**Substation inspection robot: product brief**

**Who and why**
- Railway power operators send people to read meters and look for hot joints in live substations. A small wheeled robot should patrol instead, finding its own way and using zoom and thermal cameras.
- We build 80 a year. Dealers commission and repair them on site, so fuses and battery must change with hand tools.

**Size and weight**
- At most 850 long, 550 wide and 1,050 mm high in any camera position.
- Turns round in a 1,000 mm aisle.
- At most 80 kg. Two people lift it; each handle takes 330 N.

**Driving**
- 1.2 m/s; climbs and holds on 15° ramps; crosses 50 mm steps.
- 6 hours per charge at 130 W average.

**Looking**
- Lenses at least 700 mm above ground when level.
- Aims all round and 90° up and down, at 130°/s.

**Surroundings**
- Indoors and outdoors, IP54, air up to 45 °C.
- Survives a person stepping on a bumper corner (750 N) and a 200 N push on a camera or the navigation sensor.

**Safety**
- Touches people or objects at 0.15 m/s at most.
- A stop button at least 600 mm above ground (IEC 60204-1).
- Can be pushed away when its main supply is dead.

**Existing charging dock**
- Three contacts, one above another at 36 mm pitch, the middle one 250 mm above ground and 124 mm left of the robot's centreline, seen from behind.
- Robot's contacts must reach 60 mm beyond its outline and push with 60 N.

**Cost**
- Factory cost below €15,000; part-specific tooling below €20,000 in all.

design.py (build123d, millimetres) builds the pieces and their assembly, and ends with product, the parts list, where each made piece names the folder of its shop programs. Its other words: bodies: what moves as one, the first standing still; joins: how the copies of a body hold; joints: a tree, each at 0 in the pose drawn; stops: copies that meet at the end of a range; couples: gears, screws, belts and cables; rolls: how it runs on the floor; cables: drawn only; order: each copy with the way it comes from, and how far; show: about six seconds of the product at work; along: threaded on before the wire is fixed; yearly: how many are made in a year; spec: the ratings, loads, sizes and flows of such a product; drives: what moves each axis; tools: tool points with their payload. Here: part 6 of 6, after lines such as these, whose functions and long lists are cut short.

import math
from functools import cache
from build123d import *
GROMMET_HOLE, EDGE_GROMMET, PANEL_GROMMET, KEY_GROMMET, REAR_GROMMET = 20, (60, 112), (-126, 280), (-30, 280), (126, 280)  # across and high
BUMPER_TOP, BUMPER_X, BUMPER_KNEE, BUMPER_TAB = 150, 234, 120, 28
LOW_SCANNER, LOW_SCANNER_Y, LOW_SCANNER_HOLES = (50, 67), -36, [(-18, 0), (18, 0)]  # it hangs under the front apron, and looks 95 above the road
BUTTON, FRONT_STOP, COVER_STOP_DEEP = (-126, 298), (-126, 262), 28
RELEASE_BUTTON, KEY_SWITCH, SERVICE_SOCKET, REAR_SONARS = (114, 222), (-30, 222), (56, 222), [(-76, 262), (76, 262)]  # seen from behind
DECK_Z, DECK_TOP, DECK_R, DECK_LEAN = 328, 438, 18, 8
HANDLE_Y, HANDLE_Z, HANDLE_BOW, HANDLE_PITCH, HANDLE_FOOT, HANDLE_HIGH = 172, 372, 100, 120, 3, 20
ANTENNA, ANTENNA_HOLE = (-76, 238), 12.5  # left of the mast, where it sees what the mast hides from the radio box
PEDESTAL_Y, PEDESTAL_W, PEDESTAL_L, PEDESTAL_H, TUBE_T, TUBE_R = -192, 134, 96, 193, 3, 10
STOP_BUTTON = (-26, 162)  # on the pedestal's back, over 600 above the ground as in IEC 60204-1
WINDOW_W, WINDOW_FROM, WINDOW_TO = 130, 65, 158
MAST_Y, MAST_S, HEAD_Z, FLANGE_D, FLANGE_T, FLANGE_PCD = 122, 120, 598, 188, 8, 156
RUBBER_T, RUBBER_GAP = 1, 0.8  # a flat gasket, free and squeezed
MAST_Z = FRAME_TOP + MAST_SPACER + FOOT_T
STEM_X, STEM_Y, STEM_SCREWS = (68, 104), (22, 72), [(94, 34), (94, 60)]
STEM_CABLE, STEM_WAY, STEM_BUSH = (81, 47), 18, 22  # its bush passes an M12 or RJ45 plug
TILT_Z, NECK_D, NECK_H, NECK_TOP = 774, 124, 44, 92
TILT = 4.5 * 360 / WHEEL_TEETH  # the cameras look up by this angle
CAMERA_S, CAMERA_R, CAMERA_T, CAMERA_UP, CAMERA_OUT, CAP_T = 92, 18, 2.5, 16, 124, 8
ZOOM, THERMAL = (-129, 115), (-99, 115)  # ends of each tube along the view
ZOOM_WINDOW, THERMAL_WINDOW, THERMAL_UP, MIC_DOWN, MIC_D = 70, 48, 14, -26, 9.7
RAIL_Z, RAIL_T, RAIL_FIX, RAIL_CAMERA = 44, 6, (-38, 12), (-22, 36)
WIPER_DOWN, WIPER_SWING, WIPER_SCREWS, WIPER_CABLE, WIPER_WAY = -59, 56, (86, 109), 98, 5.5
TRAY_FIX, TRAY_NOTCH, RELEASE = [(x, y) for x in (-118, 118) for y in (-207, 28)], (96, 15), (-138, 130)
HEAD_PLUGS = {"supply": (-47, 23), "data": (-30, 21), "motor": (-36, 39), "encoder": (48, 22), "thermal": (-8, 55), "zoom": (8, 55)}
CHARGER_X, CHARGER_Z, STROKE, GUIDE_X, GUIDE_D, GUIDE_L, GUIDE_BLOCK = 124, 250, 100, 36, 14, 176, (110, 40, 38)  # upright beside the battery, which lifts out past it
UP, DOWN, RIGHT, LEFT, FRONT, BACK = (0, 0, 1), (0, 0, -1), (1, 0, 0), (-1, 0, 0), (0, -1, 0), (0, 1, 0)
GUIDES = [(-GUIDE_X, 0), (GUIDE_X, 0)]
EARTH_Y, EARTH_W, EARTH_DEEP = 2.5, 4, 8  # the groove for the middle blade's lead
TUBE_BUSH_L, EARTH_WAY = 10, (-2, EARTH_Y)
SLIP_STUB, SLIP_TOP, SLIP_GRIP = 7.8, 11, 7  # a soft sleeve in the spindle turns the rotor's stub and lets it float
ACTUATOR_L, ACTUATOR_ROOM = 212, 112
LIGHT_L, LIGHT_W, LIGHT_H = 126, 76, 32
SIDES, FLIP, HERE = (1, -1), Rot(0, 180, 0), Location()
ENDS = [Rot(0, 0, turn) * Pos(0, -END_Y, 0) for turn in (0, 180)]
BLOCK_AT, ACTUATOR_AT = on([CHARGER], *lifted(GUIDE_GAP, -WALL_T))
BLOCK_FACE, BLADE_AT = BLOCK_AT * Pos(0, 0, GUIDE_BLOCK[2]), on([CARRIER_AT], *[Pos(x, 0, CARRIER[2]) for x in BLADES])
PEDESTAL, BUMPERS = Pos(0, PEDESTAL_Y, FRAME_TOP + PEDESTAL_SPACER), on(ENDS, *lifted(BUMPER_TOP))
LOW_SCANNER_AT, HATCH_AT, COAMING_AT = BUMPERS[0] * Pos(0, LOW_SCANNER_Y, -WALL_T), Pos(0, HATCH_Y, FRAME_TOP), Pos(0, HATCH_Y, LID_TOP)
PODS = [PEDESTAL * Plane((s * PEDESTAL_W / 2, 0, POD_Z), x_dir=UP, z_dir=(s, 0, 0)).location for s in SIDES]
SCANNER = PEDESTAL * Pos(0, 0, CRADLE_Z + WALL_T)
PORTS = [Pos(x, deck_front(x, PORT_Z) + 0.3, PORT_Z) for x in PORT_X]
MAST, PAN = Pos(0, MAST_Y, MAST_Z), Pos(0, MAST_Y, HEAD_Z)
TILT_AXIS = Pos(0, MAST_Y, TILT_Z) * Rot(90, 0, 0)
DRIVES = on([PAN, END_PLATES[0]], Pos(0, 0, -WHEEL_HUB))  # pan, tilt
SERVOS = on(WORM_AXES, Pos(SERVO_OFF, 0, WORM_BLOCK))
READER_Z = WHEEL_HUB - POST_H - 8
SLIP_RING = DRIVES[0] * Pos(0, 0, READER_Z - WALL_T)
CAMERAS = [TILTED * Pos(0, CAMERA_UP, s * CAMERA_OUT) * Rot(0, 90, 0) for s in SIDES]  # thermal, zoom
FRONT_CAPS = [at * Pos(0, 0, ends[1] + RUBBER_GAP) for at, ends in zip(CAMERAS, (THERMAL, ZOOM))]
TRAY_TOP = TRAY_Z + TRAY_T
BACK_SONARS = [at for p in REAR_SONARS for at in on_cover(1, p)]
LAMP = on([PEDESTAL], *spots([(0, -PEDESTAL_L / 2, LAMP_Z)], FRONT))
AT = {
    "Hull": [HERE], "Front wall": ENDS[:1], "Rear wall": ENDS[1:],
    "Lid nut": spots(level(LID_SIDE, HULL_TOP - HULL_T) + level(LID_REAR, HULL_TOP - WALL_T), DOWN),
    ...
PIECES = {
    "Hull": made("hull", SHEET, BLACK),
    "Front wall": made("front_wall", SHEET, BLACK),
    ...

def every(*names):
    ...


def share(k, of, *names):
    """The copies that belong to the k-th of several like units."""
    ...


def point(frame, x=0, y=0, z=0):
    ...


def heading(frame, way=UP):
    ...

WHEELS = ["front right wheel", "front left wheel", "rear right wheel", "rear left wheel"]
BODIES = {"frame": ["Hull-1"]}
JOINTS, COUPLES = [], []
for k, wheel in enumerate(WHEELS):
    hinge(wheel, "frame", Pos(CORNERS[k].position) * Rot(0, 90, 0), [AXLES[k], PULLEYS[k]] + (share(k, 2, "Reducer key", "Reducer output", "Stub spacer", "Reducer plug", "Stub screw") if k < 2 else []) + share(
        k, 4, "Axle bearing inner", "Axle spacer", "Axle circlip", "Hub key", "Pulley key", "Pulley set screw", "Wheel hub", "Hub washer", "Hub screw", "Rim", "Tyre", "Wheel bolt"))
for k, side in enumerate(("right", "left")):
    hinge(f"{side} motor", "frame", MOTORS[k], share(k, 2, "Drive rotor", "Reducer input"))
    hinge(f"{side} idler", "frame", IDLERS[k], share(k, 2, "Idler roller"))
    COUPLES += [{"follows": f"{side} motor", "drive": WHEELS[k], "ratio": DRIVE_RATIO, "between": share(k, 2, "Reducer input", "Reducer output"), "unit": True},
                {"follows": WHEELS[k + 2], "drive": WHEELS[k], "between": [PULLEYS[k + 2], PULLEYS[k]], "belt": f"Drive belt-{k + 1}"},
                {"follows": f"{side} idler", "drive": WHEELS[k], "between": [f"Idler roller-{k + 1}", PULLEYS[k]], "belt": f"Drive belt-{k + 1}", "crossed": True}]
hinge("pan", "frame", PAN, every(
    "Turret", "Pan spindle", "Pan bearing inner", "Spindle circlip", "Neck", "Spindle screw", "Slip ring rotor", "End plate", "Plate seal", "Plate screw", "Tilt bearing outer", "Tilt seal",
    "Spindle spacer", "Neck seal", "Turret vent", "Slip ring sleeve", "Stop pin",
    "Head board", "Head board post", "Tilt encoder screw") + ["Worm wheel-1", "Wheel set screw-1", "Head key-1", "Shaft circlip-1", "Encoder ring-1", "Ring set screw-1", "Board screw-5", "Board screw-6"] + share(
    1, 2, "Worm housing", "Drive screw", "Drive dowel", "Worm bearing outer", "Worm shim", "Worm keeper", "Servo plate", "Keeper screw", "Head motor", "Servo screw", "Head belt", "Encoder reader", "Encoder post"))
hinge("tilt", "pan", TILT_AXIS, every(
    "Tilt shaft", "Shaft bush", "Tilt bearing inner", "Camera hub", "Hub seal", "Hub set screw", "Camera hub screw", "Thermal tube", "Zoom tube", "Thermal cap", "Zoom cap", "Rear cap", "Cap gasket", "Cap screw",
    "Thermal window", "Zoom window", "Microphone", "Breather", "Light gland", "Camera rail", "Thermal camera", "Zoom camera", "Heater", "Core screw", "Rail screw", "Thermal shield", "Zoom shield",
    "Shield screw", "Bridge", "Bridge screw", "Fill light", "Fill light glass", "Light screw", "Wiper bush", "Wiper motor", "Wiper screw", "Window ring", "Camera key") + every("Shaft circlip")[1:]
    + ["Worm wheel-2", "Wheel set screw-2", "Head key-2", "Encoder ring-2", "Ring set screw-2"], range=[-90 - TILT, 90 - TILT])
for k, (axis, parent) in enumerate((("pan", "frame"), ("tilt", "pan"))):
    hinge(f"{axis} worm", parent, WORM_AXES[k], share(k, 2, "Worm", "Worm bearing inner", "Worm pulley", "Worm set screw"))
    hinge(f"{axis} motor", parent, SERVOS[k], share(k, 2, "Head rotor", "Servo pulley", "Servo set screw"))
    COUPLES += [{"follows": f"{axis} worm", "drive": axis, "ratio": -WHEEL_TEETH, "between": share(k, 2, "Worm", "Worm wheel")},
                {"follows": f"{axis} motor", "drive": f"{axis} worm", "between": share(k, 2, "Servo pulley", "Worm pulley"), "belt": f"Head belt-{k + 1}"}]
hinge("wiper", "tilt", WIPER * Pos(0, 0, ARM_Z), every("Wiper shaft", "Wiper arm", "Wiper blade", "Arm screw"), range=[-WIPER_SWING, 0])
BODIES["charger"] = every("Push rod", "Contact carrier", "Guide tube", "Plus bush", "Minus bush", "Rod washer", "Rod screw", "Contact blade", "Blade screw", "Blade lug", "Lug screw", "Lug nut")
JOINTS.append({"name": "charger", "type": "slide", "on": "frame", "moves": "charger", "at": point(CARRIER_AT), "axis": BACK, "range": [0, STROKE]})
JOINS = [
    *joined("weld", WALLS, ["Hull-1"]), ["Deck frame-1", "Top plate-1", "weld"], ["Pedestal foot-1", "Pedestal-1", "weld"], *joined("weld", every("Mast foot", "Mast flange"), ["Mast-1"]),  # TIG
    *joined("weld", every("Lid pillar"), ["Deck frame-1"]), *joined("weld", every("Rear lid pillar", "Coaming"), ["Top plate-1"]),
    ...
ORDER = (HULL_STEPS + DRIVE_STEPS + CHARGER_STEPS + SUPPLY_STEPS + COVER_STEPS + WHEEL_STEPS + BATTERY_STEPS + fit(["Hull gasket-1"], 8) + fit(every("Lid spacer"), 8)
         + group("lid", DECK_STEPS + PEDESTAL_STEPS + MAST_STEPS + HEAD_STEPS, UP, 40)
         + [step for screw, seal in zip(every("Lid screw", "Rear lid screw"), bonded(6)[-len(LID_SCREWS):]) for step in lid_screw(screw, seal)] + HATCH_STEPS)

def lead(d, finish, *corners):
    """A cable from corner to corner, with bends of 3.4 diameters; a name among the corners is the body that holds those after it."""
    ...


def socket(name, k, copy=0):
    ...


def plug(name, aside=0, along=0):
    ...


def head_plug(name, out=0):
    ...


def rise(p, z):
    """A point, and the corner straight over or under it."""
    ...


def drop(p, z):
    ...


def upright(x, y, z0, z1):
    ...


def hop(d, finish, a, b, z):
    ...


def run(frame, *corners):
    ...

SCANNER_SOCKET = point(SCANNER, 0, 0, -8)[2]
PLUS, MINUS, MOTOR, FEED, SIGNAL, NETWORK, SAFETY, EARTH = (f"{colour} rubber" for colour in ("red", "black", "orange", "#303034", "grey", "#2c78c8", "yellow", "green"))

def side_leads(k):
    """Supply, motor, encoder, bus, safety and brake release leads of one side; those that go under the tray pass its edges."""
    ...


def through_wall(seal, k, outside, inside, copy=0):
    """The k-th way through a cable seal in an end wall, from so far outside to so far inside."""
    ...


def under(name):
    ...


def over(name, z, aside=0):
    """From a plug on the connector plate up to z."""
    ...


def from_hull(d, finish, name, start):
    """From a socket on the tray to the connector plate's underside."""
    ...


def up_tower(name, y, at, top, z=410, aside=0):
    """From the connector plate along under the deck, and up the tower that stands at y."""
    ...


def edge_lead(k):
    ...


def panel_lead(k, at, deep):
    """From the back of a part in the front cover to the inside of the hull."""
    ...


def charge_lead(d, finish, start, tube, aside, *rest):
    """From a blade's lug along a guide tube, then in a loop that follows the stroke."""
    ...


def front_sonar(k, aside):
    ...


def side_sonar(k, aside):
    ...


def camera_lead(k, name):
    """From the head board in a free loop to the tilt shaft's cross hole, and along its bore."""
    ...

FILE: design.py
# 48 V from the battery: 40 A through the contactor to two wheel drivers (10 A each, 20 A peak), and 10 A straight to the converter.
#   The contactor's resistor charges the drivers before its main contact closes. Each driver feeds its motor and brake by one cable,
#   reads its encoder by another, and talks CAN to the computer. The key switch enables the battery.
#   Two blades charge the battery at 10 A, and its diode keeps them dead; the third earths tray and hull.
#   The battery reports charge, current, charge port voltage and temperature to the computer, which so knows when to dock, and that it has.
# 24 V, 15 A from the converter to the power board, whose clipped-in fuses feed the computer with the wireless bridge (1.3 A), scanner and green lamp (1 A), head (1.1 A),
#   the headlight, power button, eleven sonars, inertial unit, release unit, safety relay and low scanner (1 A), and the drive rail (5 A).
#   Its two H-bridges drive the pan motor (2.4 A peak) and the push rod (1 A); it reads both pan encoders and the rod's place, and is on the RS485 bus.
#   Scanner, wireless bridge, service socket and each camera have a port of the computer's Ethernet; the loudspeakers are on its amplifier.
# The safety relay has a lead to each wheel driver, and watches the contactor's mirror contact.
#   Each of the three stop buttons (front cover, rear cover, pedestal) takes away torque and closes the brakes in both drivers, drops the contactor,
#   and cuts the drive rail of pan, tilt and push rod, until the blue button resets it; that button's ring blinks for a fault.
#   The fields of both scanners go to the relay; the low one sweeps the road's whole width at 95 mm. The outer field, 2.5 m past the bumper and 2 m to each side, slows the robot
#   from 1.22 to 0.15 m/s within 0.65 m; the inner one, 0.4 m, closes the brakes, which stop it within 0.28 m, 0.12 s of delay included.
#   The drivers hold it to 0.15 m/s too in reverse, where two sonars watch, and whenever a scanner is blind. The edges only meet that speed, and stop it within 10 mm.
#   They hold that speed at mapped blind corners and for 1 m after the outer field clears, and the wheels to 0.07 m/s in turns of less than 2 m radius.
#   At the foot of a mapped ramp, where the low scanner's beam meets the road, they hold that speed and the relay mutes its inner field.
#   A safety edge bars only its own direction, so that the robot can back off.
#   While the release button is held, the release unit opens both brakes from its own battery, and the robot can be pushed.
# The slip ring's 18 ways of 2 A: two for the head's 24 V (fuse 2 A), two for the tilt rail (a fuse of its own, 3 A), four for their return, two for RS485
#   and eight for Ethernet. Each has its own wire and its own 3 A contact on both boards and in the connector plate.
# Past the slip ring, the head board's H-bridge drives the tilt motor (2.4 A peak) from the tilt rail; it reads both tilt encoders and feeds the cameras.
#   The zoom camera switches wiper, fill light and the window's heater, which lifts the glass before the lens 20 K or more in wind and rain;
#   the thermal camera takes the microphone. 5 V is made on each board.
# Each lead has a ring terminal or a keyed plug, and no two plugs of the power board, nor two loom plugs of the connector plate, are coded alike.
# Those under the connector plate and to the end covers have 300 mm to spare, tied in one loop, and those to the head board 100 mm
CABLES = [
    *side_leads(0), *side_leads(1),
    lead(5, PLUS, *rise(socket("Battery", 7), 270), *upright(28, 28, 270, 174), *drop(socket("Contactor", 3), 174)),
    lead(5, FEED, *rise(socket("Battery", 3), 278), *upright(12, 32, 278, 190), *drop(socket("Converter", 1), 190)),
    lead(5, FEED, *rise(socket("Converter", 0), 163), *upright(-8, 30, 163, 262), *drop(plug("supply"), 262)),
    hop(4, FEED, plug("computer"), socket("Computer", 2), 276),
    lead(3, SIGNAL, *rise(plug("inertial"), 236), *drop(socket("Inertial unit", 0), 236)),
    lead(4, FEED, *rise(plug("rod"), 256), (48, 12, 256), (70, 24, 256), (CHARGER_X - 8, 24, 256), point(ACTUATOR_AT, 6, -8, -ACTUATOR_L)),
    lead(3, SIGNAL, *rise(socket("Battery", 6), 304), (-74, 30, 304), (-74, -90, 304), *drop(socket("Computer", 10), 304)),
    charge_lead(3.5, PLUS, [point(BLADE_AT[0], z=-2)], GUIDES[0], 26, (150, 205, 274), (150, 90, 274), *drop(socket("Battery", 1), 274)),
    charge_lead(3.5, MINUS, [point(BLADE_AT[2], z=-2)], GUIDES[1], 26, (150, 205, 313), (110, 150, 313), *drop(socket("Battery", 2), 290)),
    charge_lead(2, EARTH, run(BLADE_AT[1], (2.3, 0, -5), (10, EARTH_Y, -5), (GUIDE_X + EARTH_WAY[0], EARTH_Y, -5)), (GUIDE_X + EARTH_WAY[0], EARTH_Y), 33,
                (159.5, 205, 266), (159.5, 28, 266), (146, 28, 230), *drop((*TRAY_FIX[3], TRAY_TOP + 2.75), 230)),
    # stop circuit
    hop(4, SAFETY, plug("relay"), socket("Safety relay", 0), 297),
    lead(3, SAFETY, *rise(socket("Safety relay", 1), 300), *upright(20, 36, 300, 171), *drop(socket("Contactor", 0), 171)),
    lead(3, SAFETY, *edge_lead(0), (EDGE_GROMMET[0], -238, 298), *drop(socket("Safety relay", 10), 298)),
    lead(3, SAFETY, *run(LOW_SCANNER_AT, (LOW_SCANNER[0] / 2, -10, -20), (EDGE_GROMMET[0], -10, -20)), *through_wall("Twin seal", 1, 16, 23), (EDGE_GROMMET[0], -232, 294), *drop(socket("Safety relay", 11), 294)),
    lead(3, SAFETY, *edge_lead(1), (-114, 238, 92), (-114, 46, 92), *upright(-34, 46, 92, 310), (103, 20, 310), *drop(socket("Safety relay", 3), 310)),
    lead(3, SAFETY, *panel_lead(1, FRONT_STOP, COVER_STOP_DEEP), (40, -200, 302), *drop(socket("Safety relay", 9), 302)),
    lead(3, SAFETY, *run(AT["Cover stop"][1], (0, 0, -COVER_STOP_DEEP), (0, 0, -COVER_STOP_DEEP - 11)), *through_wall("Twin seal", 1, 14, 60, 1), (112, 20, 315), *drop(socket("Safety relay", 7), 315)),
    hop(3, SAFETY, under("stop"), socket("Safety relay", 5), 303), hop(3, SAFETY, under("fields"), socket("Safety relay", 6), 307),
    lead(3, SAFETY, *up_tower("stop", PEDESTAL_Y, (-10, 6), 494, 404), *run(PEDESTAL, (STOP_BUTTON[0] - 5, 15, 104), (STOP_BUTTON[0] - 5, 15, STOP_BUTTON[1] - 9.85))),
    lead(3, SAFETY, *up_tower("fields", PEDESTAL_Y, (9, -8), 588, 404), *run(PEDESTAL, (0, -5, 169)), (0, PEDESTAL_Y - 5, SCANNER_SOCKET)),
    hop(3, SIGNAL, socket("Safety relay", 8), socket("Computer", 11), 294),
    lead(3, SIGNAL, (-KEY_SWITCH[0], 272, KEY_SWITCH[1] + 9.5), (-KEY_SWITCH[0], 272, 250), *through_wall("Twin seal", 0, 17, 60, 1), (95, 150, 284), *drop(socket("Battery", 0), 284)),
    # connector plate, on the hull's side
    *[from_hull(5, NETWORK, name, socket("Computer", k)) for name, k in (("scanner link", 5), ("thermal link", 3), ("zoom link", 6), ("radio link", 7))],
    from_hull(4, SIGNAL, "speakers", socket("Computer", 8)),
    *[from_hull(d, finish, name, plug(name)) for d, finish, name in ((4, FEED, "deck"), (4, FEED, "pedestal"), (5, FEED, "head"), (4, MOTOR, "pan motor"), (3, SIGNAL, "pan encoder"))],
    # end covers
    lead(2.5, SIGNAL, *panel_lead(0, BUTTON, 30), (-126, -60, 292), *drop(plug("panel"), 292)),
    lead(4, NETWORK, (-SERVICE_SOCKET[0], 288, SERVICE_SOCKET[1]), (-SERVICE_SOCKET[0], 273, SERVICE_SOCKET[1]), *through_wall("Rear seal", 1, 18, 195), (-123, 20, 298), *drop(socket("Computer", 1), 298)),
    lead(3, FEED, (-RELEASE_BUTTON[0] - 6, 278, RELEASE_BUTTON[1]), (-RELEASE_BUTTON[0] - 6, 266, RELEASE_BUTTON[1]), (-129, 270, 250), *through_wall("Rear seal", 0, 15, 60), *drop(socket("Release unit", 2), 277)),
    lead(2, SIGNAL, *run(BACK_SONARS[0], (0, 0, -18), (0, 0, -26)), *run(BACK_SONARS[1], (-3, 0, -26), (-3, 0, -18))),
    lead(2, SIGNAL, *run(BACK_SONARS[1], (3, 0, -18), (3, 0, -26)), *through_wall("Rear seal", 2, 27, 40), (-138, 60, 305), (-80, -55, 305), *drop(plug("rear", 0, -3), 305)),
    lead(2, FEED, *rise(socket("Release unit", 3), 266), (-140, -30, 256), *drop(plug("rear", 0, 3), 256)),
    # deck
    *[lead(2, SIGNAL, *front_sonar(k, 1.2), *front_sonar(k + 1, -1.2)[::-1]) for k in range(len(PORTS) - 1)],
    lead(2, SIGNAL, *front_sonar(0, -1.2), (-60, -250, 372), (-40, -130, 400), *over("deck", 400, -1.2)[::-1]),
    *[lead(2, SIGNAL, *side_sonar(2 * k, 3), *side_sonar(2 * k + 1, -3)[::-1]) for k in (0, 1)],
    *[lead(2, SIGNAL, *side_sonar(2 * k, -3), (92 * s, -72, 399), *over("deck", 399, 3.6 * s)[::-1]) for k, s in enumerate(SIDES)],
    lead(2.5, FEED, *run(AT["Headlight"][0], (0, 0, -16), (0, 0, -26), (0, 8, -40)), (22, -210, 355), (4, -130, 402), *over("deck", 402, 1.2)[::-1]),
    # pedestal
    lead(5, NETWORK, *up_tower("scanner link", PEDESTAL_Y, (-3, 3.5), SCANNER_SOCKET)),
    lead(4, FEED, *up_tower("pedestal", PEDESTAL_Y, (3, 3.5), SCANNER_SOCKET, 415, 2)),
    lead(3, FEED, *up_tower("pedestal", PEDESTAL_Y, (0, -5), LAMP[0].position.Z, 411, -2), point(LAMP[0], 0, 0, -30)),

    *[lead(2.5, SIGNAL, *up_tower("speakers", PEDESTAL_Y, (4.8 * s, -2), pod.position.Z, 406, 2 * s), point(pod, 0, 0, 4)) for s, pod in zip(SIDES, PODS)],
    # mast
    lead(4, MOTOR, *up_tower("pan motor", MAST_Y, (4, -7), 450, 406), (4, MAST_Y - 20, 470), *run(SERVOS[0], (38, 0, -68), (15, 0, -68))),
    lead(3, SIGNAL, *up_tower("pan encoder", MAST_Y, (0, 10), 456, 403), *run(DRIVES[0], (0, 47, -70), (0, 47, READER_Z + 4), (0, 35, READER_Z + 4))),
    *[lead(5, finish, *up_tower(name, MAST_Y, at, SLIP_RING.position.Z - 29, z))
      for name, finish, at, z in (("head", FEED, (-2, -4), 408), ("thermal link", NETWORK, (-4, 2.5), 413), ("zoom link", NETWORK, (4, 2), 411))],
    lead(5, NETWORK, *up_tower("radio link", MAST_Y, (STEM_CABLE[0] + 1.5, STEM_CABLE[1]), MAST_Z + 62, 408), point(MAST, STEM_CABLE[0] + 1.5, STEM_Y[1] - 2, 62)),
    lead(2, SIGNAL, *upright(*ANTENNA, DECK_TOP - 14, 400), (-50, 205, 400), *run(MAST, (STEM_CABLE[0] - 2.8, STEM_CABLE[1], -53), (STEM_CABLE[0] - 2.8, STEM_CABLE[1], 66), (STEM_CABLE[0] - 2.8, STEM_Y[1] - 2, 66))),
    # head
    lead(4, FEED, "pan", *rise(point(SLIP_RING, -2.5, 0, SLIP_TOP), TILT_Z - 70), point(TILT_AXIS, -47, -42, 5), head_plug("supply", 38), head_plug("supply")),
    lead(4, NETWORK, "pan", *rise(point(SLIP_RING, 2.5, 0, SLIP_TOP), TILT_Z - 64), point(TILT_AXIS, -38, -36, 5), head_plug("data", 34), head_plug("data")),
    lead(3.5, MOTOR, "pan", *run(SERVOS[1], (0, 15, -68), (0, 32, -68)), head_plug("motor", 16), head_plug("motor")),
    lead(2.5, SIGNAL, "pan", point(DRIVES[1], 27, 22, READER_Z + 4), point(DRIVES[1], *HEAD_PLUGS["encoder"], READER_Z + 4), head_plug("encoder")),
    camera_lead(0, "thermal"), camera_lead(1, "zoom"),
    lead(2, SIGNAL, "tilt", *run(CAMERAS[0], (0, MIC_DOWN, RAIL_Z + RAIL_CAMERA[1] + 5), (0, MIC_DOWN, THERMAL[1] + RUBBER_GAP + 2.5))),
    lead(2, FEED, "tilt", *run(CAMERAS[1], (0, -27, 90), (0, -27, WIPER_CABLE), (0, -CAMERA_S / 2, WIPER_CABLE))),
    lead(1.6, FEED, "tilt", point(CAMERAS[1], 0, 27, 90), point(AT["Heater"][0], 0, 27)),
    lead(3.5, "#d8d8dc rubber", "tilt", *run(CAMERAS[1], (0, 0, 10), (0, 0, -165), (-14, 54, -165), (-14, 54, -62), (-62, 76, -48), (LIGHT_W / 2 - CAMERA_OUT, 86, -48))),
]

product = {
    "name": "Substation inspection robot",
    "yearly": 80,
    "pieces": PIECES,
    "bodies": BODIES,
    "joins": JOINS,
    "joints": JOINTS,
    "couples": COUPLES,
    "stops": [{"joint": "charger", "at": at, "between": ["Push rod-1", "Push rod case-1"]} for at in (0, STROKE)],
    "rolls": {"along": FRONT, "wheels": [[wheel, f"Tyre-{k + 1}"] for k, wheel in enumerate(WHEELS)]},
    "drives": [
        # 0.95 N m x 40 x 0.85 = 32 N m; 3000 rpm / 40 = 450 degrees a second, or 1.2 m/s
        *[{"joint": WHEELS[k], "by": share(k, 2, "Drive motor", "Drive rotor"), "rated": 30, "peak": 60, "speed": 450, "brake": True} for k in (0, 1)],
        # 0.13 N m x 44 / 16 x 50 x 0.28 = 5 N m from rest (greased, friction 0.14), and 5.5 at both drivers' limit of 2.4 A; 3000 rpm / 137.5 = 130 degrees a second; the worms lock themselves
        *[{"joint": axis, "by": share(k, 2, "Head motor", "Head rotor"), "rated": 5, "peak": 5.5, "speed": 130} for k, axis in enumerate(("pan", "tilt"))],
        {"joint": "wiper", "by": every("Wiper motor", "Wiper shaft"), "rated": 0.5, "peak": 1, "speed": 90},
        {"joint": "charger", "by": every("Push rod case", "Push rod"), "rated": 100, "peak": 150, "speed": 10},
    ],
    "tools": [{"on": "Zoom tube-1", "at": point(FRONT_CAPS[1]), "payload_kg": 0}],
    "cables": CABLES,
    "order": ORDER,
    "show": [
        {"move": {"roll": 500, "pan": -90, "tilt": -TILT}, "seconds": 1.2},
        {"light": True, "move": {"pan": -190, "tilt": 45}, "seconds": 1.2},
        {"move": {"wiper": -WIPER_SWING, "tilt": -65}, "seconds": 1.2},
        {"move": {"roll": 900, "wiper": 0, "pan": 0, "tilt": 0}, "seconds": 2},
        {"move": {"charger": STROKE}, "seconds": 1.2},
    ],
    "spec": {"size": [492, 772, 910], "volts": 48, "watts": 130, "ip": 54, "run_hours": 6, "hot": {"Heater-1": 45},
             "loads": [{"on": "Handle-1", "newtons": 330, "way": UP, "at": point(AT["Handle"][0], z=HANDLE_HIGH)},
                       {"on": "Bumper-1", "newtons": 750, "way": DOWN, "at": point(ENDS[0], BUMPER_X - 20, -95, BUMPER_TOP)},  # a person steps on its tip
                       {"on": "Scanner body-1", "newtons": 200, "way": BACK, "at": point(SCANNER, z=WINDOW_FROM)},
                       {"on": "Zoom tube-1", "newtons": 200, "way": FRONT, "at": point(CAMERAS[1])},
                       {"on": "Zoom tube-1", "newtons": 200, "way": heading(CAMERAS[1], DOWN), "at": point(CAMERAS[1])}],  # a push along the view loads the pan worm
             "grams": 60000},
}
